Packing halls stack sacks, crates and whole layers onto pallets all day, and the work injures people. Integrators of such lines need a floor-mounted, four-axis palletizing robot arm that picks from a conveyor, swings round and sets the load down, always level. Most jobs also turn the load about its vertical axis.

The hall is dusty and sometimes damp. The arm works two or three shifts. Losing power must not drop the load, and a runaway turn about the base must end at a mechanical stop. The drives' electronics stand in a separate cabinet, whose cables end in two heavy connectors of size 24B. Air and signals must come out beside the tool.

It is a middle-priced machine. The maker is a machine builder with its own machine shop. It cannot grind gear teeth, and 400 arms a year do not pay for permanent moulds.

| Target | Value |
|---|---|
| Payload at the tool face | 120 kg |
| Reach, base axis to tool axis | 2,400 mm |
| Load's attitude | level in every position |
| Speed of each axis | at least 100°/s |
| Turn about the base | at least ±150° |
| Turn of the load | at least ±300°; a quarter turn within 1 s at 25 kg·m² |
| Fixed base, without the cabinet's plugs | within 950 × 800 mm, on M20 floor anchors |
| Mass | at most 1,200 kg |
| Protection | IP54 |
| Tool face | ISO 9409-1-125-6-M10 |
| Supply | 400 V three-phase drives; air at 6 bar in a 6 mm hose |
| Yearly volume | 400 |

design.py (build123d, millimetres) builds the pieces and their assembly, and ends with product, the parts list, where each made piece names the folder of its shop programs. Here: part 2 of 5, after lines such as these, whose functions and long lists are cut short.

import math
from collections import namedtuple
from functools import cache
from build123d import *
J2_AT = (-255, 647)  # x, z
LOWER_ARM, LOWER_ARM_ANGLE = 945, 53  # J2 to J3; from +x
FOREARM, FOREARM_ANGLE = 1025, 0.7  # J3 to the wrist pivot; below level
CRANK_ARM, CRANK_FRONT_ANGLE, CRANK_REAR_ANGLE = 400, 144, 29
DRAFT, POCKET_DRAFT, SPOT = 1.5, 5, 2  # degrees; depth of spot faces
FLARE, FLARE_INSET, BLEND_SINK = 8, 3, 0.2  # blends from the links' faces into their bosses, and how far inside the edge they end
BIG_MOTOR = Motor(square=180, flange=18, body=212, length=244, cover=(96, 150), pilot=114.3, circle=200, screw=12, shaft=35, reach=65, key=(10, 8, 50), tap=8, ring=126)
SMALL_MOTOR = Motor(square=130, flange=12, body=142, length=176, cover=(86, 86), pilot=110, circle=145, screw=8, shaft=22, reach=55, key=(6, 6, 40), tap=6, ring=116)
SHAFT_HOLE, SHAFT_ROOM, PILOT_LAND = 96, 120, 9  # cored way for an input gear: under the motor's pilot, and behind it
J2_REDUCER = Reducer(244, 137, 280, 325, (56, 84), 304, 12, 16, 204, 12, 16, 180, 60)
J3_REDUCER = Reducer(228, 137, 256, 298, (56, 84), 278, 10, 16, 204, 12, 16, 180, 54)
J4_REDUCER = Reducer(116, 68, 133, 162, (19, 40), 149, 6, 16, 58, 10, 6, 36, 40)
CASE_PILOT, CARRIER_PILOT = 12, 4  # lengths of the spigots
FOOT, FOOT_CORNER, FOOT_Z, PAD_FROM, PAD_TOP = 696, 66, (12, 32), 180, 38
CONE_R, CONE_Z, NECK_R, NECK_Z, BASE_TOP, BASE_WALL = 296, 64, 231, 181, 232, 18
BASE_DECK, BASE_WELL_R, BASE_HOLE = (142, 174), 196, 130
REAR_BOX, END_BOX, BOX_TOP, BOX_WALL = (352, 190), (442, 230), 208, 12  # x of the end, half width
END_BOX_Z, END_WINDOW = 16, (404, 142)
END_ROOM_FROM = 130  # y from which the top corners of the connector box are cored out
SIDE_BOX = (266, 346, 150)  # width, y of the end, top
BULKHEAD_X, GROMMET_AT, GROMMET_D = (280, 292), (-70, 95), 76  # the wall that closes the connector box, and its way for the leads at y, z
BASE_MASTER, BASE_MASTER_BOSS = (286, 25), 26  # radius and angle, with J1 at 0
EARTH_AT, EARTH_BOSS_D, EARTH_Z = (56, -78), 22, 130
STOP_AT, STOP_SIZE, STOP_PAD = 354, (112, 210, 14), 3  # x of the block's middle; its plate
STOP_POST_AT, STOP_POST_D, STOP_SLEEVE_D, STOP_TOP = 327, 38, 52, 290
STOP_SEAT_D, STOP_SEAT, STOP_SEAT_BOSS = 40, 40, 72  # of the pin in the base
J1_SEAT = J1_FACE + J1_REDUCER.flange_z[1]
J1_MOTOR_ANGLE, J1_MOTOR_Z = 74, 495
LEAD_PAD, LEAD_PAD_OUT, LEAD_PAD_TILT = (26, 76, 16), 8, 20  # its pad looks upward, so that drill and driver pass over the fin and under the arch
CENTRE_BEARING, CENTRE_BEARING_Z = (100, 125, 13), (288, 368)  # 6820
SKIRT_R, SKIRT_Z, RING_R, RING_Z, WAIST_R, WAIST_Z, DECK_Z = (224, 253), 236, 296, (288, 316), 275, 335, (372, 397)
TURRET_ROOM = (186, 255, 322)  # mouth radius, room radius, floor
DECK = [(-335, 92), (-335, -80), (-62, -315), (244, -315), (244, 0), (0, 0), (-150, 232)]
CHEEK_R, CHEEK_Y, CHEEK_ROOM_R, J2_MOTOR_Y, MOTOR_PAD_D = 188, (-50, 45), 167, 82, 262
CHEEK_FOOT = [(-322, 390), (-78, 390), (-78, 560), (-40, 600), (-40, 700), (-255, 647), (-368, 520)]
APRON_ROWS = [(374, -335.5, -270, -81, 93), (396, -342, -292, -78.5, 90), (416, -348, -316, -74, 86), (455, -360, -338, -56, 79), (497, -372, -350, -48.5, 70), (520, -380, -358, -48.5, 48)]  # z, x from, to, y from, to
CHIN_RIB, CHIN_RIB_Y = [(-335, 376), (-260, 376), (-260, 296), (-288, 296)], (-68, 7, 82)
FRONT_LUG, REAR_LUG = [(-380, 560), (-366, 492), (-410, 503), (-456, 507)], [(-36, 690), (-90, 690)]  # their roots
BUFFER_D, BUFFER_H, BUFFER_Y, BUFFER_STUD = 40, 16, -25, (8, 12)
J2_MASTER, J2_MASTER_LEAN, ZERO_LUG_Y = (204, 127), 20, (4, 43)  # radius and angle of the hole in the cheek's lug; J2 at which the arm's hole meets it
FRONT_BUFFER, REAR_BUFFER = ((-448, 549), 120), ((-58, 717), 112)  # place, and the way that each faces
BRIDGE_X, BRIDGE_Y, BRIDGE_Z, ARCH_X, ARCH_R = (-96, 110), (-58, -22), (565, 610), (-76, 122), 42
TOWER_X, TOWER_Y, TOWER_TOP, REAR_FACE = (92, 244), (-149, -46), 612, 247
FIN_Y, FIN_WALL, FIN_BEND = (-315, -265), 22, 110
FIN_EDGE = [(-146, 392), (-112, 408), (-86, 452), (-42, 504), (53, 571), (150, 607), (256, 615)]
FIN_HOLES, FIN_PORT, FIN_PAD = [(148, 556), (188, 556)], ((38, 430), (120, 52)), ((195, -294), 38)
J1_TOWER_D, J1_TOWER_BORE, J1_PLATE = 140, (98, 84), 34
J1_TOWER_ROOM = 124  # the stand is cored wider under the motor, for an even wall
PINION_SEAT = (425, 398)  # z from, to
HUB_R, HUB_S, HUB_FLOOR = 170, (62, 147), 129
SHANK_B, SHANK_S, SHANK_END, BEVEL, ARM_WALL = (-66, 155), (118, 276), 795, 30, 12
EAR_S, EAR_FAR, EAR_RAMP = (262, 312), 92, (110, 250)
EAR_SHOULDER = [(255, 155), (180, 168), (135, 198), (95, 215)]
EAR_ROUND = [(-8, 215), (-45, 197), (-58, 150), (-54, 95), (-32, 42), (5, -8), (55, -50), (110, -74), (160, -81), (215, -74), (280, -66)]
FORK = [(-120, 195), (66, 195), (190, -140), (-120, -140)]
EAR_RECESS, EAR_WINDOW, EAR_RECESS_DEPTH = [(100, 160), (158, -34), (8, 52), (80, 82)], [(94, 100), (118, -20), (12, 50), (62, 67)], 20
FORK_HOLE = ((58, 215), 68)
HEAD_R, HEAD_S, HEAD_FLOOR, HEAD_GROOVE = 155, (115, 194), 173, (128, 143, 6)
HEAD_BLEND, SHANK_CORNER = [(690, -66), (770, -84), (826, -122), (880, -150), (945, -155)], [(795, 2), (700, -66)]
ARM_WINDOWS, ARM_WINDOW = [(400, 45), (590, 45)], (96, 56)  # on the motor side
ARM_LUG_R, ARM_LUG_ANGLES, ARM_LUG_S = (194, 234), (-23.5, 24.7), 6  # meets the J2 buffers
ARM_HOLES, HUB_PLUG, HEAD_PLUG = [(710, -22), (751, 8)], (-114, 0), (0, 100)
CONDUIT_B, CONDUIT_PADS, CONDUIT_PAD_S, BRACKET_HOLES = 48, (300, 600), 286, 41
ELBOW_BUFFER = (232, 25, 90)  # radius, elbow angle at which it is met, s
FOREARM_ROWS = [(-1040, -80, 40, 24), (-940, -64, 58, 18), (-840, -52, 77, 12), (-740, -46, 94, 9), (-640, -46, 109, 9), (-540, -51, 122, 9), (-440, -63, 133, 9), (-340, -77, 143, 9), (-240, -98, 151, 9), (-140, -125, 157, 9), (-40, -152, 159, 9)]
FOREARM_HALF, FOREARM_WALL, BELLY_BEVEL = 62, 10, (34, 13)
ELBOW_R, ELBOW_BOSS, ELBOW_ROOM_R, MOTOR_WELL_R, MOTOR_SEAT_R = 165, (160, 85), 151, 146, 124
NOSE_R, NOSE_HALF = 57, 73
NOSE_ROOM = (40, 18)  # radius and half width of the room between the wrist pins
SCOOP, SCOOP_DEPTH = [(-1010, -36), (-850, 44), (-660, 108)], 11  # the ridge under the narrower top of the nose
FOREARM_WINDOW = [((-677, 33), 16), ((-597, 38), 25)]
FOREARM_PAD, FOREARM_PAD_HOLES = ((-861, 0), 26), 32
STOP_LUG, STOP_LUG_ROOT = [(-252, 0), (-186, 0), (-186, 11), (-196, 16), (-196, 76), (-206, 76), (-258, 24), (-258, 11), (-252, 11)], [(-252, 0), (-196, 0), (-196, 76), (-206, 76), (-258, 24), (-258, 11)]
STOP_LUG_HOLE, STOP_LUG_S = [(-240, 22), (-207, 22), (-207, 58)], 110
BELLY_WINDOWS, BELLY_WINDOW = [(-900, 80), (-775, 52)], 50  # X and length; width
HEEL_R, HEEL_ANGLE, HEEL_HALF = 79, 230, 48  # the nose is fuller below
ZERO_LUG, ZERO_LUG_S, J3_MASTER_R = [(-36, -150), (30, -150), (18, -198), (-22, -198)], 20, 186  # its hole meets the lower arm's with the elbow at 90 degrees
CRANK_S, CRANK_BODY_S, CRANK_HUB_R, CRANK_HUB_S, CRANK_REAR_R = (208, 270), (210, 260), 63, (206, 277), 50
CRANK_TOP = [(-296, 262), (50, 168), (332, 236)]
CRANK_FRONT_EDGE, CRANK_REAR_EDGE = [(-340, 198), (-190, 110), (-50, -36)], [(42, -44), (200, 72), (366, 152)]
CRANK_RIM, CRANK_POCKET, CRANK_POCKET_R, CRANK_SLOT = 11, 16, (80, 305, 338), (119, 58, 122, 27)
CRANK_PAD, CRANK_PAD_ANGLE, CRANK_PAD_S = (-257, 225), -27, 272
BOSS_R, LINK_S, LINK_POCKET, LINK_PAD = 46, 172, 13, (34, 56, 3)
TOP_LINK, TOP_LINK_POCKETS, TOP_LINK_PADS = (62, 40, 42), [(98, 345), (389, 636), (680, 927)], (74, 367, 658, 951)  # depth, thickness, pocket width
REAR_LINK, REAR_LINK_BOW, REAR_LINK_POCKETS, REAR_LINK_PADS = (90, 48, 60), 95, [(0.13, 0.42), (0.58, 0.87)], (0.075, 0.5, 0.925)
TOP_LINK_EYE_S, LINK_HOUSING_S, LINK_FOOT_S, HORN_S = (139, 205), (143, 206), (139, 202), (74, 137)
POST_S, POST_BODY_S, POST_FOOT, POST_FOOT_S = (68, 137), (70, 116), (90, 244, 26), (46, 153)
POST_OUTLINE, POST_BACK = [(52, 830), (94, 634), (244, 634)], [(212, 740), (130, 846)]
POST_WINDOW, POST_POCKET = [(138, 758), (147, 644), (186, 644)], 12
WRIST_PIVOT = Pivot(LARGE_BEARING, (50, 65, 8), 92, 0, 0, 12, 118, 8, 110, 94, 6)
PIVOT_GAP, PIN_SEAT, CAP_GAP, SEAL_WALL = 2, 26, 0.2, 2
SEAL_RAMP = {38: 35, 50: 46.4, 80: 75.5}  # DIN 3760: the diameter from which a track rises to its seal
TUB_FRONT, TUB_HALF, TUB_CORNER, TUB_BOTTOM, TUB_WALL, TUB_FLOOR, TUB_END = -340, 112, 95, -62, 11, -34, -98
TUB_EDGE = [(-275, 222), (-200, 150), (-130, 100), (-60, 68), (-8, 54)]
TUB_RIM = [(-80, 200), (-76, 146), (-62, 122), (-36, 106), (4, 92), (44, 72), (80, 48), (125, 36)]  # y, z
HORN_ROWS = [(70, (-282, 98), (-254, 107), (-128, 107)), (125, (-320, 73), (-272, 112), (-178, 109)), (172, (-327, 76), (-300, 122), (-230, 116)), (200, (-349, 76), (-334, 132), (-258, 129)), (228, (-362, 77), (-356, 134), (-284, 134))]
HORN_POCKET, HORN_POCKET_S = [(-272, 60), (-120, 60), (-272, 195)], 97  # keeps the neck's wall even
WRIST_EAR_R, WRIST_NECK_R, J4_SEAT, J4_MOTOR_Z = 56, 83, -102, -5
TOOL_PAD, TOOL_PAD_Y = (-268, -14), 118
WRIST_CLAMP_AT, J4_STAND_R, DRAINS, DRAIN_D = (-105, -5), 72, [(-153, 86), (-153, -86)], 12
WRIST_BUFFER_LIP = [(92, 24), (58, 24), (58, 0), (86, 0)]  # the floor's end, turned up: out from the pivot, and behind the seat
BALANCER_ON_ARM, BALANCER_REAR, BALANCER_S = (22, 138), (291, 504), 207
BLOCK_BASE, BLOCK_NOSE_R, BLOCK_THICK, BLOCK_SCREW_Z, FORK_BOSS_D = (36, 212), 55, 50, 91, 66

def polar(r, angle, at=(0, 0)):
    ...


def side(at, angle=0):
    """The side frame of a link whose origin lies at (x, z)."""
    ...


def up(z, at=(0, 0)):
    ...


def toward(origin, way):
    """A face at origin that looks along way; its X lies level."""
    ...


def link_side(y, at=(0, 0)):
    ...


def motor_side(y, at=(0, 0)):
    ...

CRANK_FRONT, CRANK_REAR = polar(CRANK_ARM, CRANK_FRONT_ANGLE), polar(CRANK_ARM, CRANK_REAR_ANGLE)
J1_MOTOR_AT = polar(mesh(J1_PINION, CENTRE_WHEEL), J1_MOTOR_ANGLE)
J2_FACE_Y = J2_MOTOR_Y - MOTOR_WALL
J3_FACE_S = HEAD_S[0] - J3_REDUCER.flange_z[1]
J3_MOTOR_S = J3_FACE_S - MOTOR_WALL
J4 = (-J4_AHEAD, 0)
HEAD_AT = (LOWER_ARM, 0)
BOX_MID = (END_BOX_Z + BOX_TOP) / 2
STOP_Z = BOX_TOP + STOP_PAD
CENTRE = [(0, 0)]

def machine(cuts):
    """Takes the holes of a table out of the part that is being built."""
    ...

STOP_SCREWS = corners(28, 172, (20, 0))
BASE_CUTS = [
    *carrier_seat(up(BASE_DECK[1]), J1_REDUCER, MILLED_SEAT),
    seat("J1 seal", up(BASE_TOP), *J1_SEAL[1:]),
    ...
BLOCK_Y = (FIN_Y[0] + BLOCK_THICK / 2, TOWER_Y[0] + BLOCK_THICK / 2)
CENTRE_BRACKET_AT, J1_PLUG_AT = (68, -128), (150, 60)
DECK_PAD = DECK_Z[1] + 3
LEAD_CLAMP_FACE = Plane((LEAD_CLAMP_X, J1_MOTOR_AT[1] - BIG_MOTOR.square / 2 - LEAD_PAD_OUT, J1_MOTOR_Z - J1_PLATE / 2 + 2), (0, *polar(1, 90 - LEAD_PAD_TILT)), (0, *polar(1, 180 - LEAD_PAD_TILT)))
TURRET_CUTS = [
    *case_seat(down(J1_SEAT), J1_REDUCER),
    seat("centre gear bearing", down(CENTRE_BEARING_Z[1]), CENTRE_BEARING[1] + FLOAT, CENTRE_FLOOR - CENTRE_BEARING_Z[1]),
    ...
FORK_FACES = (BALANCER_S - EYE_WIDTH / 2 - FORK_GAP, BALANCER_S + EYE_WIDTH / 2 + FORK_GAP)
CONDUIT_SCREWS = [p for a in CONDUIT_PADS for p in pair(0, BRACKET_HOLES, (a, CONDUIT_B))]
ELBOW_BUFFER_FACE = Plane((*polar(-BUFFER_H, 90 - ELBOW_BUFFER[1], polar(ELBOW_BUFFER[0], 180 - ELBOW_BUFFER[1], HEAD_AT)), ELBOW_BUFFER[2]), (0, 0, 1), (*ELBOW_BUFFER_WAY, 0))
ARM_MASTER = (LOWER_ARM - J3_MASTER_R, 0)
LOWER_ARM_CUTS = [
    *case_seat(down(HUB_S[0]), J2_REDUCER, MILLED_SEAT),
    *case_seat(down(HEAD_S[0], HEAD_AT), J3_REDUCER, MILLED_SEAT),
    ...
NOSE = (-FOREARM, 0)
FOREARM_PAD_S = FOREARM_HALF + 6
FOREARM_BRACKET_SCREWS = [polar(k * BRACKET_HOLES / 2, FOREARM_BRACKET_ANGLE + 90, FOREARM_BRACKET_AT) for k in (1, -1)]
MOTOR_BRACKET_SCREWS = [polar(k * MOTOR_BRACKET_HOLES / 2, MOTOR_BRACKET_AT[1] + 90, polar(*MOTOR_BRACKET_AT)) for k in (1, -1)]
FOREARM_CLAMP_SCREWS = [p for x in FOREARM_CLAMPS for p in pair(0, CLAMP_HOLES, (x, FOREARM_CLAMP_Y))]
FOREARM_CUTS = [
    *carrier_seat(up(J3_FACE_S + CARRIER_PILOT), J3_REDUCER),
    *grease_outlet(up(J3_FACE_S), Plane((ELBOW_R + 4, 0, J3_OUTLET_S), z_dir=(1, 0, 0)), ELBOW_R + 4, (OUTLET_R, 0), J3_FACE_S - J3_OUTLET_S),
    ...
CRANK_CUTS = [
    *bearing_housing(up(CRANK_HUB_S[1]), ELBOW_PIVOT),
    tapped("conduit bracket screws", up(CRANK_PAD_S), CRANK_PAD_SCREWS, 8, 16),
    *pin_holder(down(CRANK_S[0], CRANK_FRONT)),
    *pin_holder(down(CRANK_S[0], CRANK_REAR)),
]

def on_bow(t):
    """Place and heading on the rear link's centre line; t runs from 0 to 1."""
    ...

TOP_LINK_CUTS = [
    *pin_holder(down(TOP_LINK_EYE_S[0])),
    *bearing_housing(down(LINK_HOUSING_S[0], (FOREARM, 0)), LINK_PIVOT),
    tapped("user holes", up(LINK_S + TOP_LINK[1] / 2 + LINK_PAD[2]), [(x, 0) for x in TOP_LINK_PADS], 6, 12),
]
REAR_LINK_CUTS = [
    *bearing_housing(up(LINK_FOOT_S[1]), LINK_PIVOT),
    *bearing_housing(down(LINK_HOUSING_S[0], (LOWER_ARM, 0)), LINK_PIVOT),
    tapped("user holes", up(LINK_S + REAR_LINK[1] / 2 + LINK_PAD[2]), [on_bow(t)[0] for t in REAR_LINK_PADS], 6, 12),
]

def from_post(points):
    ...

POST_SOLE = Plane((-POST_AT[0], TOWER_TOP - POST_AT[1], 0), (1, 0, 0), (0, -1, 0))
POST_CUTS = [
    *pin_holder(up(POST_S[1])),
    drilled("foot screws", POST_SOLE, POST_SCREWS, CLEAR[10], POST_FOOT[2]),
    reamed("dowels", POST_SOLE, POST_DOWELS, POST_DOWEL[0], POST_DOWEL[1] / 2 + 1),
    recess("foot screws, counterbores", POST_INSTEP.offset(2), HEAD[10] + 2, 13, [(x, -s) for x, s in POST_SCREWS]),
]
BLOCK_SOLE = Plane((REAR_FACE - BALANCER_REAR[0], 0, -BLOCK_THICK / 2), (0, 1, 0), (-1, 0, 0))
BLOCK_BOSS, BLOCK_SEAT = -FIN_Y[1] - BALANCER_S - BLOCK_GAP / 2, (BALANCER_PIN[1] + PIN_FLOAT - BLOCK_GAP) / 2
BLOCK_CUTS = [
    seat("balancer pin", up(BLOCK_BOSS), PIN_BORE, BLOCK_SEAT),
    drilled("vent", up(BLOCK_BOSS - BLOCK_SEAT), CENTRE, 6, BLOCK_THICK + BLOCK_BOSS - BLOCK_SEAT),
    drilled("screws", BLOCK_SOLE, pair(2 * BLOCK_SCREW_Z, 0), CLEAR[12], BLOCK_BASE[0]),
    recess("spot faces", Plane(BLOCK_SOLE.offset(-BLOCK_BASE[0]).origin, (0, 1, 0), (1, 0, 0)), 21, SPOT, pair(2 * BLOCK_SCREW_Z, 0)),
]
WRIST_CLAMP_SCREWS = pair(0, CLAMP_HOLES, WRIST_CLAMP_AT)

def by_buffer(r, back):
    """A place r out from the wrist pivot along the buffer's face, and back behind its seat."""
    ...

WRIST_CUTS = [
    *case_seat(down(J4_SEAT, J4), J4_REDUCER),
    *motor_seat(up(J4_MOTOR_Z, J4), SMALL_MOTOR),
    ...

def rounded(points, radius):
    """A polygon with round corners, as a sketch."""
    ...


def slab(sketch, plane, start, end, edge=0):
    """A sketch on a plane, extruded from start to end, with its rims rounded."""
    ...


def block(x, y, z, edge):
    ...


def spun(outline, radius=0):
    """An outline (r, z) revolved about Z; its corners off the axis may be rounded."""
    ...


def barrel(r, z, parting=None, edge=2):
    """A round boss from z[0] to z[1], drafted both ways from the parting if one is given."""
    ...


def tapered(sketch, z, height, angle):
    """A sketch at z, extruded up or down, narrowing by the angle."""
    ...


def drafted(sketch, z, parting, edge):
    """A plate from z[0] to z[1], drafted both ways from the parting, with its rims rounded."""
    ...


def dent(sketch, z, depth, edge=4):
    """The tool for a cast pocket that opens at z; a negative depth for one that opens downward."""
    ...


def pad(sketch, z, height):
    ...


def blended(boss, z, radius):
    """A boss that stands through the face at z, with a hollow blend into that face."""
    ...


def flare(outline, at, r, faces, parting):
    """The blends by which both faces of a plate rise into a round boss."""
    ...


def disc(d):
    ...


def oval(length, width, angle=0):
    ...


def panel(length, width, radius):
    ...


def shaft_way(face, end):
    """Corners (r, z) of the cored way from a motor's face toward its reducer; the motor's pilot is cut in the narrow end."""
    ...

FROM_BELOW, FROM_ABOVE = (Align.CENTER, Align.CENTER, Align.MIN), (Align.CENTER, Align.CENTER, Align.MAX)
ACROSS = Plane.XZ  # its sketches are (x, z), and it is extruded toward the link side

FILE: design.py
@cache
def base_casting():
    w, half = BASE_WALL, FOOT / 2
    with BuildPart() as base:
        add(slab(panel(FOOT - 6, FOOT - 6, FOOT_CORNER), Plane.XY, *FOOT_Z, edge=3))  # set back from the pads, for the clamps
        with BuildSketch() as pads:
            RectangleRounded(FOOT, FOOT, FOOT_CORNER)
            Rectangle(FOOT + 2, 2 * PAD_FROM, mode=Mode.SUBTRACT)
            Rectangle(2 * PAD_FROM, FOOT + 2, mode=Mode.SUBTRACT)
            Circle(CONE_R - 8, mode=Mode.SUBTRACT)
        extrude(amount=PAD_TOP)
        with BuildSketch(Plane.XZ) as cone:
            Polygon((0, FOOT_Z[0] + 6), (CONE_R + 6, FOOT_Z[0] + 6), (CONE_R + 6, FOOT_Z[1] - 1), (CONE_R, PAD_TOP + 2), (CONE_R, CONE_Z), (NECK_R, NECK_Z), (NECK_R, BASE_TOP), (0, BASE_TOP), align=None)
            fillet([v for v in cone.vertices() if CONE_Z - 1 < v.Y < NECK_Z + 1], 24)
        revolve(axis=Axis.Z)
        add(block((0, REAR_BOX[0] + 20), (-REAR_BOX[1], REAR_BOX[1]), (END_BOX_Z + 2, BOX_TOP - 1), 9))
        add(slab(panel(2 * END_BOX[1], BOX_TOP - END_BOX_Z, 7), toward((0, 0, BOX_MID), (1, 0, 0)), REAR_BOX[0], END_BOX[0]))
        add(block((-SIDE_BOX[0] / 2, SIDE_BOX[0] / 2), (0, SIDE_BOX[1] - 2), (FOOT_Z[0] + 2, SIDE_BOX[2]), 9))
        with Locations((STOP_AT, 0)):
            add(slab(panel(STOP_SIZE[0] + 4, STOP_SIZE[1] + 4, 10), Plane.XY, BOX_TOP - 6, STOP_Z))
        with Locations(polar(*BASE_MASTER)):
            add(pad(disc(BASE_MASTER_BOSS), BOX_TOP - 2, STOP_PAD + 2))
        # rooms: under the deck, in both boxes, and the reducer's well
        add(spun([(0, -20), (CONE_R - w, -20), (CONE_R - w, CONE_Z - 5), (NECK_R + 2, BASE_DECK[0]), (0, BASE_DECK[0])], 10), mode=Mode.SUBTRACT)
        with BuildPart(mode=Mode.SUBTRACT):
            add(block((100, END_BOX[0] - 40), (BOX_WALL - REAR_BOX[1], REAR_BOX[1] - BOX_WALL), (FOOT_Z[1] + 1, BOX_TOP - BOX_WALL - 1), 10))
            with Locations((0, 0, BASE_DECK[0] - 3)):
                Cylinder(NECK_R - 6, BASE_TOP, align=FROM_BELOW, mode=Mode.SUBTRACT)
            with Locations(*[(STOP_AT + x, y) for x, y in STOP_SCREWS]):
                add(barrel(15, (STOP_Z - 36, STOP_Z), edge=5), mode=Mode.SUBTRACT)
            with Locations((STOP_POST_AT, 0)):
                add(barrel(STOP_SEAT_BOSS / 2, (STOP_Z - STOP_SEAT - 12, STOP_Z), edge=5), mode=Mode.SUBTRACT)
            with Locations(polar(*BASE_MASTER)):
                add(barrel(BASE_MASTER_BOSS / 2, (STOP_Z - 28, STOP_Z), edge=5), mode=Mode.SUBTRACT)
            with BuildSketch(Plane.YZ.offset(BULKHEAD_X[0])):
                Rectangle(2 * END_BOX[1], 2 * BASE_TOP)
                with Locations(GROMMET_AT):
                    Circle(GROMMET_D / 2, mode=Mode.SUBTRACT)
            extrude(amount=BULKHEAD_X[1] - BULKHEAD_X[0], mode=Mode.SUBTRACT)
        add(block((REAR_BOX[0] + BOX_WALL, END_BOX[0] - 22), (BOX_WALL - END_BOX[1], END_BOX[1] - BOX_WALL), (END_BOX_Z + BOX_WALL, STOP_Z - 38), 9), mode=Mode.SUBTRACT)
        for k in (1, -1):  # beside the stop's bosses the room rises to an even wall
            add(block((REAR_BOX[0] + BOX_WALL, END_BOX[0] - 22), sorted((k * END_ROOM_FROM, k * (END_BOX[1] - BOX_WALL))), (BOX_MID, BOX_TOP - BOX_WALL - 2), 9), mode=Mode.SUBTRACT)
        add(slab(panel(*END_WINDOW, 12), toward((0, 0, BOX_MID), (1, 0, 0)), END_BOX[0] - 46, END_BOX[0] + 1), mode=Mode.SUBTRACT)
        add(block((BOX_WALL - SIDE_BOX[0] / 2, SIDE_BOX[0] / 2 - BOX_WALL), (100, SIDE_BOX[1] - 2 - BOX_WALL), (FOOT_Z[1] + 1, SIDE_BOX[2] - BOX_WALL), 10), mode=Mode.SUBTRACT)
        add(barrel(BASE_WELL_R, (BASE_DECK[1], BASE_TOP + 20), edge=5), mode=Mode.SUBTRACT)
        Cylinder(BASE_HOLE / 2, BASE_TOP, align=FROM_BELOW, mode=Mode.SUBTRACT)
        with Locations(EARTH_AT):
            add(pad(disc(EARTH_BOSS_D), BASE_DECK[0] + 1, EARTH_Z - SPOT - BASE_DECK[0] - 1))
    return base.part


def make_base():
    with BuildPart() as base:
        add(base_casting())
        machine(BASE_CUTS)
    return base.part


def balancer_fin():
    """The link-side cheek of the turret: a curved wall with a thick rear post."""
    with BuildPart() as fin:
        with BuildSketch(up(DECK_Z[0])) as plan:
            Polygon(DECK[1], DECK[2], DECK[3], (DECK[3][0], FIN_Y[0] + FIN_WALL), (DECK[2][0] + 8, FIN_Y[0] + FIN_WALL), (DECK[1][0] + 15, DECK[1][1] + 17), align=None)
            fillet([v for v in plan.vertices() if abs(v.X - DECK[2][0]) < 9], FIN_BEND)
        extrude(amount=TOWER_TOP + 10 - DECK_Z[0], dir=(0, 0, 1))
        with BuildSketch(ACROSS):
            with BuildLine():
                crest = Spline(*FIN_EDGE, tangents=((1, 0.15), (1, 0)), tangent_scalars=(1, 1))
                Polyline(crest @ 1, (FIN_EDGE[-1][0], DECK_Z[0] - 1), (FIN_EDGE[0][0], DECK_Z[0] - 1), crest @ 0)
            make_face()
        extrude(amount=400, mode=Mode.INTERSECT)
        top = fin.faces().filter_by(GeomType.EXTRUSION).sort_by(SortBy.AREA)[-1]
        fillet([e for e in top.edges() if FIN_EDGE[0][0] + 1 < e.center().X < DECK[3][0] - 1], 6)
        with Locations((DECK[3][0] - 22, sum(FIN_Y) / 2 + 1)):
            add(slab(panel(44, FIN_Y[1] - FIN_Y[0] - 2, 4), Plane.XY, DECK_Z[0] + 5, TOWER_TOP))
    return fin.part


@cache
def turret_casting():
    with BuildPart() as turret:
        # ring and deck
        with BuildSketch(Plane.XZ) as ring_section:
            Polygon((0, SKIRT_Z), (SKIRT_R[1], SKIRT_Z), (SKIRT_R[1], RING_Z[0]), (RING_R, RING_Z[0]), (RING_R, RING_Z[1]), (WAIST_R, WAIST_Z), (WAIST_R, DECK_Z[1]), (0, DECK_Z[1]), align=None)
            fillet([v for v in ring_section.vertices() if v.X > 1 and RING_Z[0] + 1 < v.Y < DECK_Z[0]], 5)
        revolve(axis=Axis.Z)
        with BuildSketch(up(DECK_Z[0])) as deck:
            Polygon(*DECK, align=None)
            fillet([v for v in deck.vertices() if abs(v.X - DECK[2][0]) < 1], FIN_BEND)
        extrude(amount=DECK_Z[1] - DECK_Z[0])
        for y in CHIN_RIB_Y:
            add(slab(rounded(CHIN_RIB, 2), ACROSS, -y - 9, -y + 9))
        # shoulder cheek with its foot, front plate, stop lugs and zero lug
        with Locations(side(J2_AT)):
            add(barrel(CHEEK_R, (-CHEEK_Y[1], -CHEEK_Y[0]), edge=6))
            add(barrel(MOTOR_PAD_D / 2, (-J2_MOTOR_Y, 0), edge=3))
        add(slab(rounded(CHEEK_FOOT, 6), ACROSS, 3 - CHEEK_Y[1], -CHEEK_Y[0] - 3, edge=4))
        with BuildPart():
            for z, x0, x1, y0, y1 in APRON_ROWS:
                with BuildSketch(up(z, ((x0 + x1) / 2, (y0 + y1) / 2))):
                    RectangleRounded(x1 - x0, y1 - y0, 4)
            loft()
        add(slab(rounded([(-44, 390), (-100, 390), (-44, 468)], 3), Plane.YZ, -212, -194))
        add(slab(rounded([(40, 390), (150, 390), (40, 500)], 3), Plane.YZ, -130, -110))
        for root, (at, angle) in ((FRONT_LUG, FRONT_BUFFER), (REAR_LUG, REAR_BUFFER)):
            add(slab(rounded([polar(25, angle + 90, at), polar(25, angle - 90, at), *root], 3), ACROSS, -BUFFER_Y - 23, -BUFFER_Y + 21, edge=2))
        with Locations(side(polar(*J2_MASTER, J2_AT))):
            add(block((-10, 30), (-30, 10), (-ZERO_LUG_Y[1], -ZERO_LUG_Y[0]), 3))
        # bridge and tower under the post
        with BuildSketch(ACROSS.offset(-BRIDGE_Y[1])):
            with Locations((sum(BRIDGE_X) / 2, (DECK_Z[0] + BRIDGE_Z[1]) / 2 + 5)):
                RectangleRounded(BRIDGE_X[1] - BRIDGE_X[0], BRIDGE_Z[1] - DECK_Z[0] - 10, 8)
            with Locations((sum(ARCH_X) / 2, BRIDGE_Z[0] - 150)):
                RectangleRounded(ARCH_X[1] - ARCH_X[0], 300, ARCH_R, mode=Mode.SUBTRACT)
        extrude(amount=BRIDGE_Y[1] - BRIDGE_Y[0])
        with Locations((sum(TOWER_X) / 2, sum(TOWER_Y) / 2)):
            add(slab(panel(TOWER_X[1] - TOWER_X[0], TOWER_Y[1] - TOWER_Y[0], 5), Plane.XY, DECK_Z[0] + 5, TOWER_TOP))
        add(block((TOWER_X[0] + 24, TOWER_X[1] - 34), (TOWER_Y[0] + 16, TOWER_Y[1] + 20), (DECK_Z[1] + 8, TOWER_TOP - 30), 12), mode=Mode.SUBTRACT)
        add(balancer_fin())
        with Locations(*[toward((REAR_FACE, y, BALANCER_REAR[1] + 1), (1, 0, 0)) for y in BLOCK_Y]):
            add(slab(panel(BLOCK_THICK - 12, BLOCK_BASE[1] - 4, 4), Plane.XY, -8, 0))
        with BuildSketch(link_side(FIN_Y[0] + 44, FIN_PORT[0])):
            SlotOverall(*FIN_PORT[1])
        extrude(amount=60, mode=Mode.SUBTRACT)
        # stand of the J1 motor, and pads on the deck
        with Locations(J1_MOTOR_AT):
            add(spun([(0, DECK_Z[0] + 5), (J1_TOWER_D / 2, DECK_Z[0] + 5), (J1_TOWER_D / 2, J1_MOTOR_Z - J1_PLATE - 16), (BIG_MOTOR.square / 2 - 3, J1_MOTOR_Z - J1_PLATE + 2), (0, J1_MOTOR_Z - J1_PLATE + 2)]))
            add(slab(panel(BIG_MOTOR.square + 2, BIG_MOTOR.square + 2, 14), Plane.XY, J1_MOTOR_Z - J1_PLATE, J1_MOTOR_Z))
        add(slab(panel(*LEAD_PAD[:2], 3), LEAD_CLAMP_FACE, -LEAD_PAD[2], 0))
        with Locations(CENTRE_BRACKET_AT):
            add(pad(oval(BRACKET_HOLES + 28, 28, 90), DECK_Z[1] - 1, DECK_PAD - DECK_Z[1] + 1))
        with Locations(FIN_PAD[0]):
            add(pad(disc(FIN_PAD[1]), DECK_Z[0] + 1, -4))
        with Locations(J1_PLUG_AT):
            add(pad(disc(30), DECK_Z[1] - 1, DECK_PAD - DECK_Z[1] + 1))
        # gear room and reducer rooms
        mouth, wide, floor = TURRET_ROOM
        with BuildPart(mode=Mode.SUBTRACT):
            add(barrel(wide, (floor, DECK_Z[0]), edge=10))
            with PolarLocations(wide, 6, start_angle=J1_MOTOR_ANGLE + 30):
                Box(2 * (wide - mouth) - 8, 16, 2 * DECK_Z[1], mode=Mode.SUBTRACT)
            add(spun([(0, SKIRT_Z - 1), (SKIRT_R[0], SKIRT_Z - 1), (SKIRT_R[0], J1_SEAT), (mouth, J1_SEAT), (mouth, floor + 12), (0, floor + 12)]))
            add(barrel(78, (CENTRE_BEARING_Z[1], DECK_Z[1]), edge=2), mode=Mode.SUBTRACT)
        with Locations(J1_MOTOR_AT):
            wide, narrow = (d / 2 for d in J1_TOWER_BORE)
            add(spun([(0, DECK_Z[0] - 2), (narrow, DECK_Z[0] - 2), (narrow, PINION_SEAT[0] - 8), (wide, PINION_SEAT[0] + 6), (wide, J1_MOTOR_Z - J1_PLATE - 10),
                      (J1_TOWER_ROOM / 2, J1_MOTOR_Z - J1_PLATE + 6), (J1_TOWER_ROOM / 2, J1_MOTOR_Z - 20), (wide, J1_MOTOR_Z - PILOT_LAND - 3), (wide, J1_MOTOR_Z + 9), (0, J1_MOTOR_Z + 9)]), mode=Mode.SUBTRACT)
        with Locations(side(J2_AT)):
            add(spun([*shaft_way(-J2_MOTOR_Y, CARRIER_PILOT - J2_FACE_Y), (MOTOR_PAD_D / 2, CARRIER_PILOT - J2_FACE_Y), (MOTOR_PAD_D / 2 + 6, 1 - J2_FACE_Y), (CHEEK_ROOM_R - 6, 1 - J2_FACE_Y), (CHEEK_ROOM_R, 7 - J2_FACE_Y), (CHEEK_ROOM_R, 60), (0, 60)]), mode=Mode.SUBTRACT)
        add(block((-290, -138), (-20, 60), (DECK_Z[1] + 2, 456), 14), mode=Mode.SUBTRACT)
    return turret.part


def make_turret():
    with BuildPart() as turret:
        add(turret_casting())
        machine(TURRET_CUTS)
    return turret.part


def shank_face(a):
    """Height of the lower arm's link-side face, which rises to the ear."""
    t = min(max((EAR_RAMP[1] - a) / (EAR_RAMP[1] - EAR_RAMP[0]), 0), 1)
    return SHANK_S[1] + (EAR_S[1] - SHANK_S[1]) * t * t * (3 - 2 * t)


def shank_outline(end):
    with BuildLine() as line:
        Line((end, SHANK_B[1]), EAR_SHOULDER[0])
        Spline(*EAR_SHOULDER, tangents=((-1, 0), (-1, 0)), tangent_scalars=(1, 1))
        Line(EAR_SHOULDER[-1], EAR_ROUND[0])
        Spline(*EAR_ROUND, tangents=((-1, 0), (1, 0)), tangent_scalars=(1, 1))
        Line(EAR_ROUND[-1], (end, SHANK_B[0]))
    return line.edges()


def shank_bevel(s):
    """The outline of the bevel that runs round the shank and the ear, carried on to the height s."""
    stations = []
    for edge, count in zip(shank_outline(SHANK_END + 40), (14, 6, 3, 24, 14)):
        stations += [(edge @ (k / count), edge % (k / count)) for k in range(count)]
    stations.append((edge @ 1, edge % 1))
    points = [p + Vector(-t.Y, t.X) * (s - shank_face(p.X) + BEVEL) + Vector(0, 0, s) for p, t in stations]
    return Wire([Edge.make_spline(points, parameters=list(range(len(points)))), Edge.make_line(points[-1], points[0])])


def ear_opening(points):
    """Three corners, and a point of the side that runs round the pin's boss."""
    with BuildSketch() as opening:
        with BuildLine():
            SagittaArc(points[0], points[1], 9)
            SagittaArc(points[1], points[2], 7)
            ThreePointArc(points[2], points[3], points[0])
        make_face()
        fillet(opening.vertices(), 6)
    return opening.sketch

@cache
def lower_arm_casting():
    w, (b0, b1), (s0, s1) = ARM_WALL, SHANK_B, SHANK_S
    with BuildPart() as arm:
        # shank and ear
        with BuildSketch(up(EAR_FAR - 4)):
            with BuildLine():
                add(shank_outline(SHANK_END))
                Line((SHANK_END, b0), (SHANK_END, b1))
            make_face()
        extrude(amount=EAR_S[1] - EAR_FAR + 8)
        with BuildSketch(Plane.XZ):
            with BuildLine():
                Polyline((200, EAR_FAR), (-80, EAR_FAR), (-80, EAR_S[1]), (EAR_RAMP[0], EAR_S[1]))
                Bezier((EAR_RAMP[0], EAR_S[1]), ((2 * EAR_RAMP[0] + EAR_RAMP[1]) / 3, EAR_S[1]), ((EAR_RAMP[0] + 2 * EAR_RAMP[1]) / 3, s1), (EAR_RAMP[1], s1))
                Polyline((EAR_RAMP[1], s1), (SHANK_END + 9, s1), (SHANK_END + 9, s0), (370, s0))
                Bezier((370, s0), (300, s0), (260, EAR_FAR), (200, EAR_FAR))
            make_face()
        extrude(amount=300, both=True, mode=Mode.INTERSECT)
        with BuildPart(mode=Mode.SUBTRACT):
            with Locations((0, 0, s1 - BEVEL - 6)):
                Box(2000, 600, EAR_S[1] - s1 + BEVEL + 7, align=FROM_BELOW)
            add(Solid.make_loft([shank_bevel(s1 - BEVEL - 8), shank_bevel(EAR_S[1] + 2)], ruled=True), mode=Mode.SUBTRACT)
        with BuildSketch(up(HEAD_S[1])):
            Polygon(*SHANK_CORNER, (SHANK_CORNER[1][0], b0 - 9), (SHANK_END + 9, b0 - 9), (SHANK_END + 9, SHANK_CORNER[0][1]), align=None)
        extrude(amount=100, mode=Mode.SUBTRACT)
        add(slab(rounded(FORK, 32), Plane.XY, HUB_S[1] - 1, EAR_S[0], edge=28), mode=Mode.SUBTRACT)
        # hub, with the web to the ear and the lug that meets the buffers
        with BuildSketch(Plane.XZ) as hub:
            Polygon((0, HUB_S[0]), (HUB_R, HUB_S[0]), (HUB_R, HUB_S[1]), (0, HUB_S[1]), align=None)
            fillet([v for v in hub.vertices() if v.X > 1 and v.Y > HUB_S[0] + 1], 10)
        revolve(axis=Axis.Z)
        add(slab(rounded([polar(HUB_R - 2, 140), (-32, 209), (120, 150), polar(HUB_R - 3, -55), (0, 0)], 9), Plane.XY, EAR_FAR + 1, HUB_S[1] - 0.5, edge=7))
        add(slab(rounded([polar(HUB_R - 3, -58), (236, b0 + 3), (236, 60), (60, 0)], 9), Plane.XY, EAR_FAR + 3, HUB_S[1] - 2, edge=7))
        with BuildSketch(up(ARM_LUG_S)):
            with BuildLine():
                inner = CenterArc((0, 0), ARM_LUG_R[0], ARM_LUG_ANGLES[0], ARM_LUG_ANGLES[1] - ARM_LUG_ANGLES[0])
                outer = CenterArc((0, 0), ARM_LUG_R[1], ARM_LUG_ANGLES[0], ARM_LUG_ANGLES[1] - ARM_LUG_ANGLES[0])
                Line(inner @ 0, outer @ 0)
                Line(inner @ 1, outer @ 1)
            make_face()
        extrude(amount=EAR_FAR + 14 - ARM_LUG_S)
        # head
        with BuildSketch(up(s0)):
            with BuildLine():
                blend = Spline(*HEAD_BLEND, tangents=((1, -0.06), (1, 0)), tangent_scalars=(1, 1))
                CenterArc(HEAD_AT, HEAD_R, -90, 180)
                Polyline((LOWER_ARM, HEAD_R), (SHANK_END - 9, HEAD_R), (SHANK_END - 9, 0), (HEAD_BLEND[0][0], b0 + 9), blend @ 0)
            make_face()
        extrude(amount=HEAD_S[1] - s0, dir=(0, 0, 1))
        with Locations((*HEAD_AT, HEAD_S[0])):
            Cylinder(HEAD_R - 2, 9, align=FROM_BELOW)
        with BuildSketch(Plane.XZ.offset(-b1)):
            with BuildLine():
                TangentArc((LOWER_ARM - 30, HEAD_S[1]), (SHANK_END, s1 - BEVEL), tangent=(-1, 0.08))
                Polyline((LOWER_ARM - 30, HEAD_S[1]), (SHANK_END, HEAD_S[1]), (SHANK_END, s1 - BEVEL))
            make_face()
        extrude(amount=11)
        with Locations(ELBOW_BUFFER_FACE):
            add(block((-22, s0 - ELBOW_BUFFER[2] + 6), (-24, 24), (-34, 0), 3))
        # room of the shank, with its windows
        with BuildPart(mode=Mode.SUBTRACT):
            add(slab(rounded([(b0 + w, s0 + w), (b1 - w, s0 + w), (b1 - w, s1 - BEVEL - 5), (b1 - BEVEL - 5, s1 - w), (b0 + BEVEL + 5, s1 - w), (b0 + w, s1 - BEVEL - 5)], 8), Plane.YZ, 60, SHANK_END))
            add(slab(rounded([(96, 160), (180, -70), (672, -70), (772, 0), (772, 160)], 10), Plane.XY, 0, EAR_S[1]), mode=Mode.INTERSECT)
            add(slab(rounded([(100, 195), (130, 182), (200, 134), (108, 120)], 6), Plane.XY, HUB_S[1] + 2, EAR_S[0] - 8, edge=5))
            add(barrel(HUB_R + 2, (0, HUB_S[1] + 1), edge=9), mode=Mode.SUBTRACT)
            with Locations(*CONDUIT_SCREWS, *ARM_HOLES):
                add(barrel(13, (s1 - 26, s1), edge=6), mode=Mode.SUBTRACT)
            with Locations(ARM_MASTER):
                add(barrel(16, (s0, s0 + 28), edge=6), mode=Mode.SUBTRACT)
        with BuildSketch(up(s0 - 9)), Locations(*ARM_WINDOWS):
            SlotOverall(*ARM_WINDOW)
        extrude(amount=w + 12, mode=Mode.SUBTRACT)
        # bosses of the balancer's pin, openings of the ear, pads of the conduit
        with Locations(BALANCER_ON_ARM):
            add(barrel(FORK_BOSS_D / 2, (HUB_S[1] - 20, FORK_FACES[0])))
            add(barrel(FORK_BOSS_D / 2, (FORK_FACES[1], EAR_S[0] + 9)))
        add(slab(ear_opening(EAR_RECESS), Plane.XY, EAR_S[1] - EAR_RECESS_DEPTH, EAR_S[1] + 9, edge=4), mode=Mode.SUBTRACT)
        add(slab(ear_opening(EAR_WINDOW), Plane.XY, EAR_S[0] - 18, EAR_S[1] + 1), mode=Mode.SUBTRACT)
        with Locations(Plane((FORK_HOLE[0][0], 176, FORK_HOLE[0][1]), z_dir=(0, 1, 0))):
            Cylinder(FORK_HOLE[1] / 2, 50, align=FROM_BELOW, mode=Mode.SUBTRACT)
        with Locations(*CONDUIT_SCREWS):
            add(pad(disc(26), s1 - 2, CONDUIT_PAD_S - s1 + 2))
        # rooms of the reducers, and the groove in the head's face
        add(barrel(J2_REDUCER.pilot / 2 - 3, (0, HUB_FLOOR), edge=6), mode=Mode.SUBTRACT)
        with Locations(HEAD_AT):
            add(spun([(0, 100), (J3_REDUCER.pilot / 2 - 3, 100), (J3_REDUCER.pilot / 2 - 3, HEAD_FLOOR), (66, HEAD_FLOOR), (56, HEAD_FLOOR - 14), (0, HEAD_FLOOR - 14)], 4), mode=Mode.SUBTRACT)
            add(spun([(HEAD_GROOVE[0] - 0.5, HEAD_S[1] + 4), (HEAD_GROOVE[0] + 1, HEAD_S[1] - HEAD_GROOVE[2]), (HEAD_GROOVE[1] - 1, HEAD_S[1] - HEAD_GROOVE[2]), (HEAD_GROOVE[1] + 0.5, HEAD_S[1] + 4)], 3), mode=Mode.SUBTRACT)
    return arm.part


def make_lower_arm():
    with BuildPart() as arm:
        add(lower_arm_casting())
        machine(LOWER_ARM_CUTS)
    return arm.part


def forearm_body(rows, wall=0):
    """Sections with a bevel above and one along the belly."""
    half, (belly, tuck) = FOREARM_HALF - wall, BELLY_BEVEL
    with BuildPart() as body:
        for x, bottom, top, bevel in rows:
            low, high, lean = bottom + wall, top - wall, 4 + bevel / 4
            right = [(low, half - tuck), (low + belly - wall, half), (high - bevel, half), (high, half - lean)]
            with BuildSketch(Plane.YZ.offset(x)):
                add(rounded(right + [(y, -s) for y, s in right[::-1]], 7))
        loft()
    return body.part


def nose_scoops(wall):
    """What both sides of the forearm lose above the ridge."""
    with BuildSketch() as outline:
        with BuildLine():
            ridge = ThreePointArc(*SCOOP)
            Polyline(ridge @ 1, (SCOOP[2][0], 160), (-FOREARM - 60, 160), (-FOREARM - 60, SCOOP[0][1]), ridge @ 0)
        make_face()
        fillet(outline.vertices(), 12)
    s = FOREARM_HALF - SCOOP_DEPTH - wall
    return [slab(outline.sketch, Plane.XY, z, z + 50, edge=9).moved(Location((0, -wall, 0))) for z in (s, -s - 50)]


def heel_outline():
    with BuildSketch() as sketch:
        with BuildLine():
            rim = CenterArc((0, 0), HEEL_R, HEEL_ANGLE, 265 - HEEL_ANGLE)
            Polyline(rim @ 1, (0, 0), rim @ 0)
        make_face()
        fillet(sketch.vertices(), 3)
    return sketch.sketch


@cache
def forearm_casting():
    with BuildPart() as arm:
        add(forearm_body(FOREARM_ROWS))
        add(nose_scoops(0), mode=Mode.SUBTRACT)
        with BuildPart(mode=Mode.SUBTRACT):
            add(forearm_body(FOREARM_ROWS[:-1], FOREARM_WALL))
            split(bisect_by=Plane.YZ.offset(NOSE_R - 22 - FOREARM))
            add(nose_scoops(FOREARM_WALL), mode=Mode.SUBTRACT)
        with Locations(NOSE):
            add(barrel(NOSE_R, (-NOSE_HALF, NOSE_HALF), edge=3))
            add(slab(heel_outline(), Plane.XY, -HEEL_HALF, HEEL_HALF, edge=2))
            add(slab(oval(4 * NOSE_ROOM[0], 2 * NOSE_ROOM[0]).moved(Pos(NOSE_ROOM[0], -4)), Plane.XY, -NOSE_ROOM[1], NOSE_ROOM[1], edge=8), mode=Mode.SUBTRACT)
        with BuildSketch(Plane.XZ):
            for x, length in BELLY_WINDOWS:
                with Locations((x, 0)):
                    SlotOverall(length, BELLY_WINDOW)
        extrude(amount=100, mode=Mode.SUBTRACT)
        add(spun([(0, -FOREARM_HALF - 3), (ELBOW_R, -FOREARM_HALF - 3), (ELBOW_R + 4, FOREARM_HALF - 3), (ELBOW_BOSS[0], FOREARM_HALF + 8), (ELBOW_BOSS[0], ELBOW_BOSS[1]), (0, ELBOW_BOSS[1])], 4))
        with BuildSketch():
            for at, r in FOREARM_WINDOW:
                with Locations(at):
                    Circle(r)
            add(rounded([polar(r, a, at) for (at, r), a in zip(FOREARM_WINDOW + FOREARM_WINDOW[::-1], (100, 100, 267, 267))], 0))
        extrude(amount=100, both=True, mode=Mode.SUBTRACT)
        # stop lug, zero lug and pads
        add(slab(rounded(STOP_LUG, 2), Plane.XY, FOREARM_HALF - 5, STOP_LUG_S, edge=1))
        add(blended(slab(rounded(STOP_LUG_ROOT, 3), Plane.XY, FOREARM_HALF - 5, FOREARM_HALF + 7), FOREARM_HALF, 6))
        add(slab(rounded(STOP_LUG_HOLE, 3), Plane.XY, FOREARM_HALF + 4, STOP_LUG_S + 1), mode=Mode.SUBTRACT)
        add(slab(rounded(ZERO_LUG, 4), Plane.XY, -ZERO_LUG_S, ZERO_LUG_S, edge=3))
        with Locations(FOREARM_PAD[0]):
            boss = pad(oval(FOREARM_PAD_HOLES + 36, 36, FOREARM_PAD[1]), FOREARM_HALF - 16, 22)
            add([boss, blended(boss, FOREARM_HALF, 4)])
        with Locations(*FOREARM_BRACKET_SCREWS, *FOREARM_CLAMP_SCREWS):
            add(pad(disc(28), 16 - FOREARM_HALF, -22))
        with Locations(*MOTOR_BRACKET_SCREWS):
            add(barrel(13, (-FOREARM_PAD_S, 28 - FOREARM_PAD_S), edge=2))
        # rooms of the reducer and the motor
        add(spun([*shaft_way(J3_MOTOR_S, J3_FACE_S + CARRIER_PILOT), (MOTOR_SEAT_R, J3_FACE_S + CARRIER_PILOT), (MOTOR_SEAT_R + 8, J3_FACE_S - 4), (ELBOW_ROOM_R - 6, J3_FACE_S - 4), (ELBOW_ROOM_R, J3_FACE_S + 2), (ELBOW_ROOM_R, 100), (0, 100)]), mode=Mode.SUBTRACT)
        add(spun([(0, -100), (MOTOR_WELL_R, -100), (MOTOR_WELL_R, J3_MOTOR_S), (MOTOR_WELL_R - 5, J3_MOTOR_S + 5), (MOTOR_SEAT_R + 5, J3_MOTOR_S + 5), (MOTOR_SEAT_R, J3_MOTOR_S), (0, J3_MOTOR_S)]), mode=Mode.SUBTRACT)
    return arm.part


def make_forearm():
    with BuildPart() as arm:
        add(forearm_casting())
        machine(FOREARM_CUTS)
    return arm.part


CRANK_PARTING = sum(CRANK_BODY_S) / 2


@cache
def bell_crank_casting():
    with BuildSketch() as plate:
        with BuildLine():
            ThreePointArc(*CRANK_TOP)
            Line(CRANK_TOP[0], CRANK_FRONT_EDGE[0])
            ThreePointArc(*CRANK_FRONT_EDGE)
            Line(CRANK_FRONT_EDGE[2], CRANK_REAR_EDGE[0])
            ThreePointArc(*CRANK_REAR_EDGE)
            Line(CRANK_REAR_EDGE[2], CRANK_TOP[2])
        make_face()
    with BuildSketch() as blunt:
        add(plate.sketch)
        fillet(blunt.vertices(), 8)
    with BuildSketch() as pocket:
        add(plate.sketch)
        offset(amount=-CRANK_RIM, kind=Kind.INTERSECTION)
        with Locations((0, -6)):
            Circle(CRANK_POCKET_R[0] + 6, mode=Mode.SUBTRACT)
        for reach, angle in zip(CRANK_POCKET_R[1:], (CRANK_FRONT_ANGLE, CRANK_REAR_ANGLE)):
            with Locations(polar(reach + 100, angle)):
                Rectangle(200, 200, rotation=angle, mode=Mode.SUBTRACT)
        fillet(pocket.vertices(), 8)
    r, start, end, width = CRANK_SLOT
    with BuildSketch() as slot:
        with BuildLine(mode=Mode.PRIVATE):
            arc = CenterArc((0, 0), r, start, end - start)
        SlotArc(arc, width)
    above = Solid.make_box(1000, 1000, 100, up(CRANK_PARTING, (-500, -500)))
    with BuildPart() as crank:
        add(drafted(blunt.sketch, CRANK_BODY_S, CRANK_PARTING, 3))
        add(dent(pocket.sketch, CRANK_BODY_S[1] + 1, CRANK_POCKET + 1), mode=Mode.SUBTRACT)
        add(dent(pocket.sketch, CRANK_BODY_S[0] - 1, -CRANK_POCKET - 1), mode=Mode.SUBTRACT)
        for way in (1, -1):
            add(tapered(slot.sketch, CRANK_PARTING, way * 12, -POCKET_DRAFT), mode=Mode.SUBTRACT)
        add(barrel(CRANK_HUB_R + 1, CRANK_HUB_S, CRANK_PARTING, 1.5))
        for at, r in ((CRANK_FRONT, BOSS_R), (CRANK_REAR, CRANK_REAR_R)):
            with Locations(at):
                add(barrel(r + 1, CRANK_S, CRANK_PARTING))
        for at, r in ((CENTRE[0], CRANK_HUB_R), (CRANK_FRONT, BOSS_R), (CRANK_REAR, CRANK_REAR_R)):
            add(flare(blunt.sketch, at, r, CRANK_BODY_S, CRANK_PARTING) & above)
        with Locations(CRANK_PAD):
            add(pad(oval(58, 26, CRANK_PAD_ANGLE), CRANK_BODY_S[1] - 6, CRANK_PAD_S - CRANK_BODY_S[1] + 6))
    return crank.part


def make_bell_crank():
    with BuildPart() as crank:
        add(bell_crank_casting())
        machine(CRANK_CUTS)
    return crank.part


@cache
def top_link_casting():
    depth, thick, pocket = TOP_LINK
    faces = (LINK_S - thick / 2, LINK_S + thick / 2)
    with BuildSketch() as bar:
        with BuildLine():
            for k in (1, -1):
                Line((72, k * depth / 2), (FOREARM - 72, k * depth / 2))
                TangentArc((72, k * depth / 2), (14, k * (BOSS_R - 5)), tangent=(-1, 0))
                TangentArc((FOREARM - 72, k * depth / 2), (FOREARM - 14, k * (BOSS_R - 5)), tangent=(1, 0))
            for x in (14, FOREARM - 14):
                Line((x, BOSS_R - 5), (x, 5 - BOSS_R))
        make_face()
    with BuildPart() as link:
        add(drafted(bar.sketch, faces, LINK_S, 4))
        for x0, x1 in TOP_LINK_POCKETS:
            with Locations(((x0 + x1) / 2, 0)):
                add(dent(panel(x1 - x0, pocket, 17), faces[1] + 1, LINK_POCKET + 1), mode=Mode.SUBTRACT)
                add(dent(panel(x1 - x0, pocket, 17), faces[0] - 1, -LINK_POCKET - 1), mode=Mode.SUBTRACT)
        for k, x in enumerate(TOP_LINK_PADS):
            with Locations((x, 0)):
                add(pad(oval(LINK_PAD[1] - 4, LINK_PAD[0], 90) if k in (0, 3) else disc(LINK_PAD[0]), faces[1] - 1, LINK_PAD[2] + 1))
        add(barrel(BOSS_R + 1, TOP_LINK_EYE_S, LINK_S))
        with Locations((FOREARM, 0)):
            add(barrel(BOSS_R + 1, LINK_HOUSING_S, LINK_S, 1))
        add([flare(bar.sketch, (x, 0), BOSS_R, faces, LINK_S) for x in (0, FOREARM)])
    return link.part


def make_top_link():
    with BuildPart() as link:
        add(top_link_casting())
        machine(TOP_LINK_CUTS)
    return link.part


def bow_slot(t0, t1, width):
    with BuildSketch() as slot:
        with BuildLine(mode=Mode.PRIVATE):
            arc = ThreePointArc(*(on_bow(t)[0] for t in (t0, (t0 + t1) / 2, t1)))
        SlotArc(arc, width)
    return slot.sketch


@cache
def rear_link_casting():
    depth, thick, pocket = REAR_LINK
    faces = (LINK_S - thick / 2, LINK_S + thick / 2)
    with BuildPart() as link:
        add(drafted(bow_slot(0, 1, depth), faces, LINK_S, 4))
        for t0, t1 in REAR_LINK_POCKETS:
            add(dent(bow_slot(t0, t1, pocket), faces[1] + 1, LINK_POCKET + 1), mode=Mode.SUBTRACT)
            add(dent(bow_slot(t0, t1, pocket), faces[0] - 1, -LINK_POCKET - 1), mode=Mode.SUBTRACT)
        for t in REAR_LINK_PADS:
            at, heading = on_bow(t)
            with Locations(at):
                add(pad(disc(LINK_PAD[0] + 8) if t == 0.5 else oval(LINK_PAD[1], LINK_PAD[0] - 2, heading + 90), faces[1] - 1, LINK_PAD[2] + 1))
        add(barrel(BOSS_R + 1, LINK_FOOT_S, LINK_S, 1))
        with Locations((LOWER_ARM, 0)):
            add(barrel(BOSS_R + 1, LINK_HOUSING_S, LINK_S, 1))
    return link.part


def make_rear_link():
    with BuildPart() as link:
        add(rear_link_casting())
        machine(REAR_LINK_CUTS)
    return link.part


POST_PARTING = sum(POST_BODY_S) / 2


@cache
def link_post_casting():
    outline, back = from_post(POST_OUTLINE), from_post(POST_BACK)
    with BuildSketch() as frame:
        with BuildLine():
            Polyline(back[1], *outline)
            ThreePointArc(outline[2], *back)
        make_face()
    with BuildSketch() as pocket:
        add(frame.sketch)
        offset(amount=-POST_POCKET, kind=Kind.INTERSECTION)
        Circle(BOSS_R + 8, mode=Mode.SUBTRACT)
        fillet(pocket.vertices(), 7)
    x0, x1, high = POST_FOOT
    with BuildPart() as post:
        add(drafted(frame.sketch, POST_BODY_S, POST_PARTING, 3))
        add(dent(pocket.sketch, POST_BODY_S[1] + 1, 15), mode=Mode.SUBTRACT)
        add(dent(pocket.sketch, POST_BODY_S[0] - 1, -15), mode=Mode.SUBTRACT)
        add(drafted(rounded(from_post([(124, 800), (136, 636), (200, 636)]), 4), (POST_BODY_S[0] + 2, POST_BODY_S[1] - 2), POST_PARTING, 2))
        for way in (1, -1):
            add(tapered(rounded(from_post(POST_WINDOW), 3), POST_PARTING, way * 24, -2), mode=Mode.SUBTRACT)
        add(barrel(BOSS_R + 1, POST_S, POST_PARTING, 1))
        # the foot is drafted but for its sole, which is milled
        add(drafted(rounded(from_post([(x0, TOWER_TOP - 9), (x1 + 2, TOWER_TOP - 9), (x1 + 2, TOWER_TOP + high + 1), (x0, TOWER_TOP + high + 1)]), 4), POST_FOOT_S, POST_PARTING, 2))
        split(bisect_by=POST_SOLE, keep=Keep.BOTTOM)
    return post.part


def make_link_post():
    with BuildPart() as post:
        add(link_post_casting())
        machine(POST_CUTS)
    return post.part


@cache
def wrist_casting():
    w = TUB_WALL

    def plan(inset, end):
        with BuildSketch() as sketch:
            Polygon((TUB_FRONT + inset, TUB_HALF - inset), (TUB_FRONT + inset, inset - TUB_HALF), (end, inset - TUB_HALF), (end, TUB_HALF - inset), align=None)
            fillet(sketch.vertices().group_by(Axis.X)[0], TUB_CORNER - inset)
        return sketch.sketch

    with BuildPart() as wrist:
        add(slab(plan(0, 30), Plane.XY, TUB_BOTTOM, 260, edge=12))
        add(slab(plan(w, -150) + plan(w, 60), Plane.XY, TUB_FLOOR, 300, edge=5), mode=Mode.SUBTRACT)
        with Locations(side((0, 0)), side((0, 0)) * Rot(180, 0, 0)):
            add(ear_blend())
        with BuildSketch(Plane.YZ):
            with BuildLine():
                Spline(*TUB_RIM)
                Polyline(TUB_RIM[-1], (TUB_RIM[-1][0], 300), (TUB_RIM[0][0], 300), TUB_RIM[0])
            make_face()
        extrude(amount=400, both=True, mode=Mode.SUBTRACT)
        with BuildPart():
            for z, inner, outer, rear in HORN_ROWS:
                with BuildSketch(up(z)):
                    add(rounded([(x, -s) for x, s in (inner, outer, rear, (rear[0], inner[1] + 2))], (rear[1] - inner[1]) / 5))
            loft()
        with BuildSketch(ACROSS):
            with BuildLine():
                Spline(*TUB_EDGE)
                Polyline(TUB_EDGE[-1], (0, 0), (0, 2 - WRIST_EAR_R), (-50, TUB_BOTTOM - 1), (70, TUB_BOTTOM - 1), (70, 300), (-400, 300), (-400, TUB_EDGE[0][1]), TUB_EDGE[0])
            make_face()
        extrude(amount=200, both=True, mode=Mode.SUBTRACT)
        add(slab(rounded(HORN_POCKET, 12), ACROSS, 60, HORN_POCKET_S, edge=8), mode=Mode.SUBTRACT)
        # the rear of the floor is open for the forearm, and turns up into the buffer's seat; a cross wall stiffens it
        add(block((TUB_END, 80), (-NOSE_HALF - 5, NOSE_HALF + 5), (-100, 0), 14), mode=Mode.SUBTRACT)
        lip = [by_buffer(*corner) for corner in WRIST_BUFFER_LIP]
        add(slab(rounded([(TUB_END - 24, TUB_FLOOR - 1), *lip, (TUB_END - 1, TUB_FLOOR - 14), (TUB_END - 24, TUB_FLOOR - 14)], 2), ACROSS, -NOSE_HALF - 7, NOSE_HALF + 7))
        add(block((-140, -128), (2 - TUB_HALF, TUB_HALF - 2), (TUB_FLOOR - 9, 14), 5))
        with Locations(side((0, 0))):
            for k in (1, -1):
                add(barrel(WRIST_EAR_R, sorted((k * (NOSE_HALF + PIVOT_GAP), k * WRIST_PIVOT.face)), edge=1))
            with Locations(CRANK_FRONT):
                add(barrel(BOSS_R, HORN_S, edge=1))
        with Locations(motor_side(TUB_HALF - 16, TOOL_PAD)):
            add(pad(panel(62, 42, 8), -8, TOOL_PAD_Y - TUB_HALF + 24))
        with Locations(*[motor_side(TOOL_PAD_Y - 24, at) for at in WRIST_CLAMP_SCREWS]):
            add(pad(disc(26), 0, 24))
        with Locations(J4):
            add(wrist_neck())
            add(slab(panel(SMALL_MOTOR.square, SMALL_MOTOR.square, 20), Plane.XY, TUB_FLOOR - 2, J4_MOTOR_Z))
            add(barrel(J4_STAND_R, (TUB_FLOOR - 4, J4_MOTOR_Z - 4), edge=3))
            add(barrel(J4_REDUCER.pilot / 2 - 3, (J4_SEAT - 9, -54), edge=4), mode=Mode.SUBTRACT)
            add(spun([*shaft_way(J4_MOTOR_Z, J4_SEAT), (0, J4_SEAT)]), mode=Mode.SUBTRACT)
    return wrist.part


def ear_blend():
    r, high = WRIST_EAR_R, WRIST_PIVOT.face - TUB_HALF - 1
    with BuildPart() as blend:
        with BuildSketch(Plane.XZ):
            with BuildLine():
                arc = SagittaArc((r + high + 0.5, TUB_HALF - BLEND_SINK), (r - 0.5, TUB_HALF + high), high / 4)
                Polyline(arc @ 1, (r - 0.5, TUB_HALF - TUB_WALL + 1), (r + 1, TUB_HALF - TUB_WALL + 1), arc @ 0)
            make_face()
        revolve(axis=Axis.Z)
    return blend.part


def wrist_neck():
    with BuildPart() as neck:
        with BuildSketch(Plane.XZ):
            with BuildLine():
                Polyline((WRIST_NECK_R + 10, TUB_BOTTOM), (WRIST_NECK_R + 10, TUB_BOTTOM + 6), (0, TUB_BOTTOM + 6), (0, J4_SEAT), (WRIST_NECK_R, J4_SEAT), (WRIST_NECK_R, TUB_BOTTOM - 10))
                RadiusArc((WRIST_NECK_R, TUB_BOTTOM - 10), (WRIST_NECK_R + 10, TUB_BOTTOM), 11)
            make_face()
        revolve(axis=Axis.Z)
    return neck.part


def make_wrist_housing():
    with BuildPart() as wrist:
        add(wrist_casting())
        machine(WRIST_CUTS)
    return wrist.part


@cache
def bearing_block_casting():
    back, (thick, high) = REAR_FACE - BALANCER_REAR[0], BLOCK_BASE
    with BuildSketch() as outline:
        with BuildLine():
            nose = CenterArc((22, 0), BLOCK_NOSE_R - 22, -50, 100)
            Polyline((back + thick, 78), (back + thick, high / 2), (back - 9, high / 2), (back - 9, -high / 2), (back + thick, -high / 2), (back + thick, -78))
            SagittaArc(nose @ 1, (back + thick, 78), 3)
            SagittaArc((back + thick, -78), nose @ 0, 3)
        make_face()
        fillet([v for v in outline.vertices() if v.X < 20], 4)
    with BuildPart() as part:
        add(drafted(outline.sketch, (-BLOCK_THICK, 0), -BLOCK_THICK / 2, 2.5))
        add(barrel(FORK_BOSS_D / 2, (-4, BLOCK_BOSS), -4, 1))
        split(bisect_by=BLOCK_SOLE, keep=Keep.BOTTOM)
    return part.part


def make_bearing_block():
    with BuildPart() as part:
        add(bearing_block_casting())
        machine(BLOCK_CUTS)
    return part.part


# ================================================================ turned pieces
# outside and inside are steps (diameter, z of its end), from z0 on; grooves and the bore's undercut are (diameter, from, to)
# ramp: the diameter of a seal's track, and the end (0 or 1) at which it leads the seal on
CHAMFER, CAP_CHAMFER, SEAT_FIT, RAMP_ANGLE = 0.5, 0.2, 0.01, 30
Turned = namedtuple("Turned", "z0 outside inside grooves cuts cone undercut ramp chamfer", defaults=((), (), 0, None, None, CHAMFER))


def edge_break(t, d, end):
    """Height and length of what is taken off one end of a step."""
    if t.ramp != (d, end):
        return t.chamfer, t.chamfer
    high = (d - SEAL_RAMP[d]) / 2
    return high, high / math.tan(math.radians(RAMP_ANGLE))


def contour(t, inside=False):
    """The corners (r, z) of a row of steps, with every outer edge and each mouth of the bore chamfered."""
    (way, steps), points, start = (-1, t.inside) if inside else (1, t.outside), [], t.z0
    for k, (d, end) in enumerate(steps):
        broken = [d > 0 and (not 0 <= j < len(steps) or not inside and d - steps[j][0] > 2 * t.chamfer) for j in (k - 1, k + 1)]
        r, (h0, l0), (h1, l1) = d / 2, edge_break(t, d, 0), edge_break(t, d, 1)
        points += [(r - way * h0, start), (r, start + l0)] if broken[0] else [(r, start)]
        points += [(r, end - l1), (r - way * h1, end)] if broken[1] else [(r, end)]
        start = end
    return points
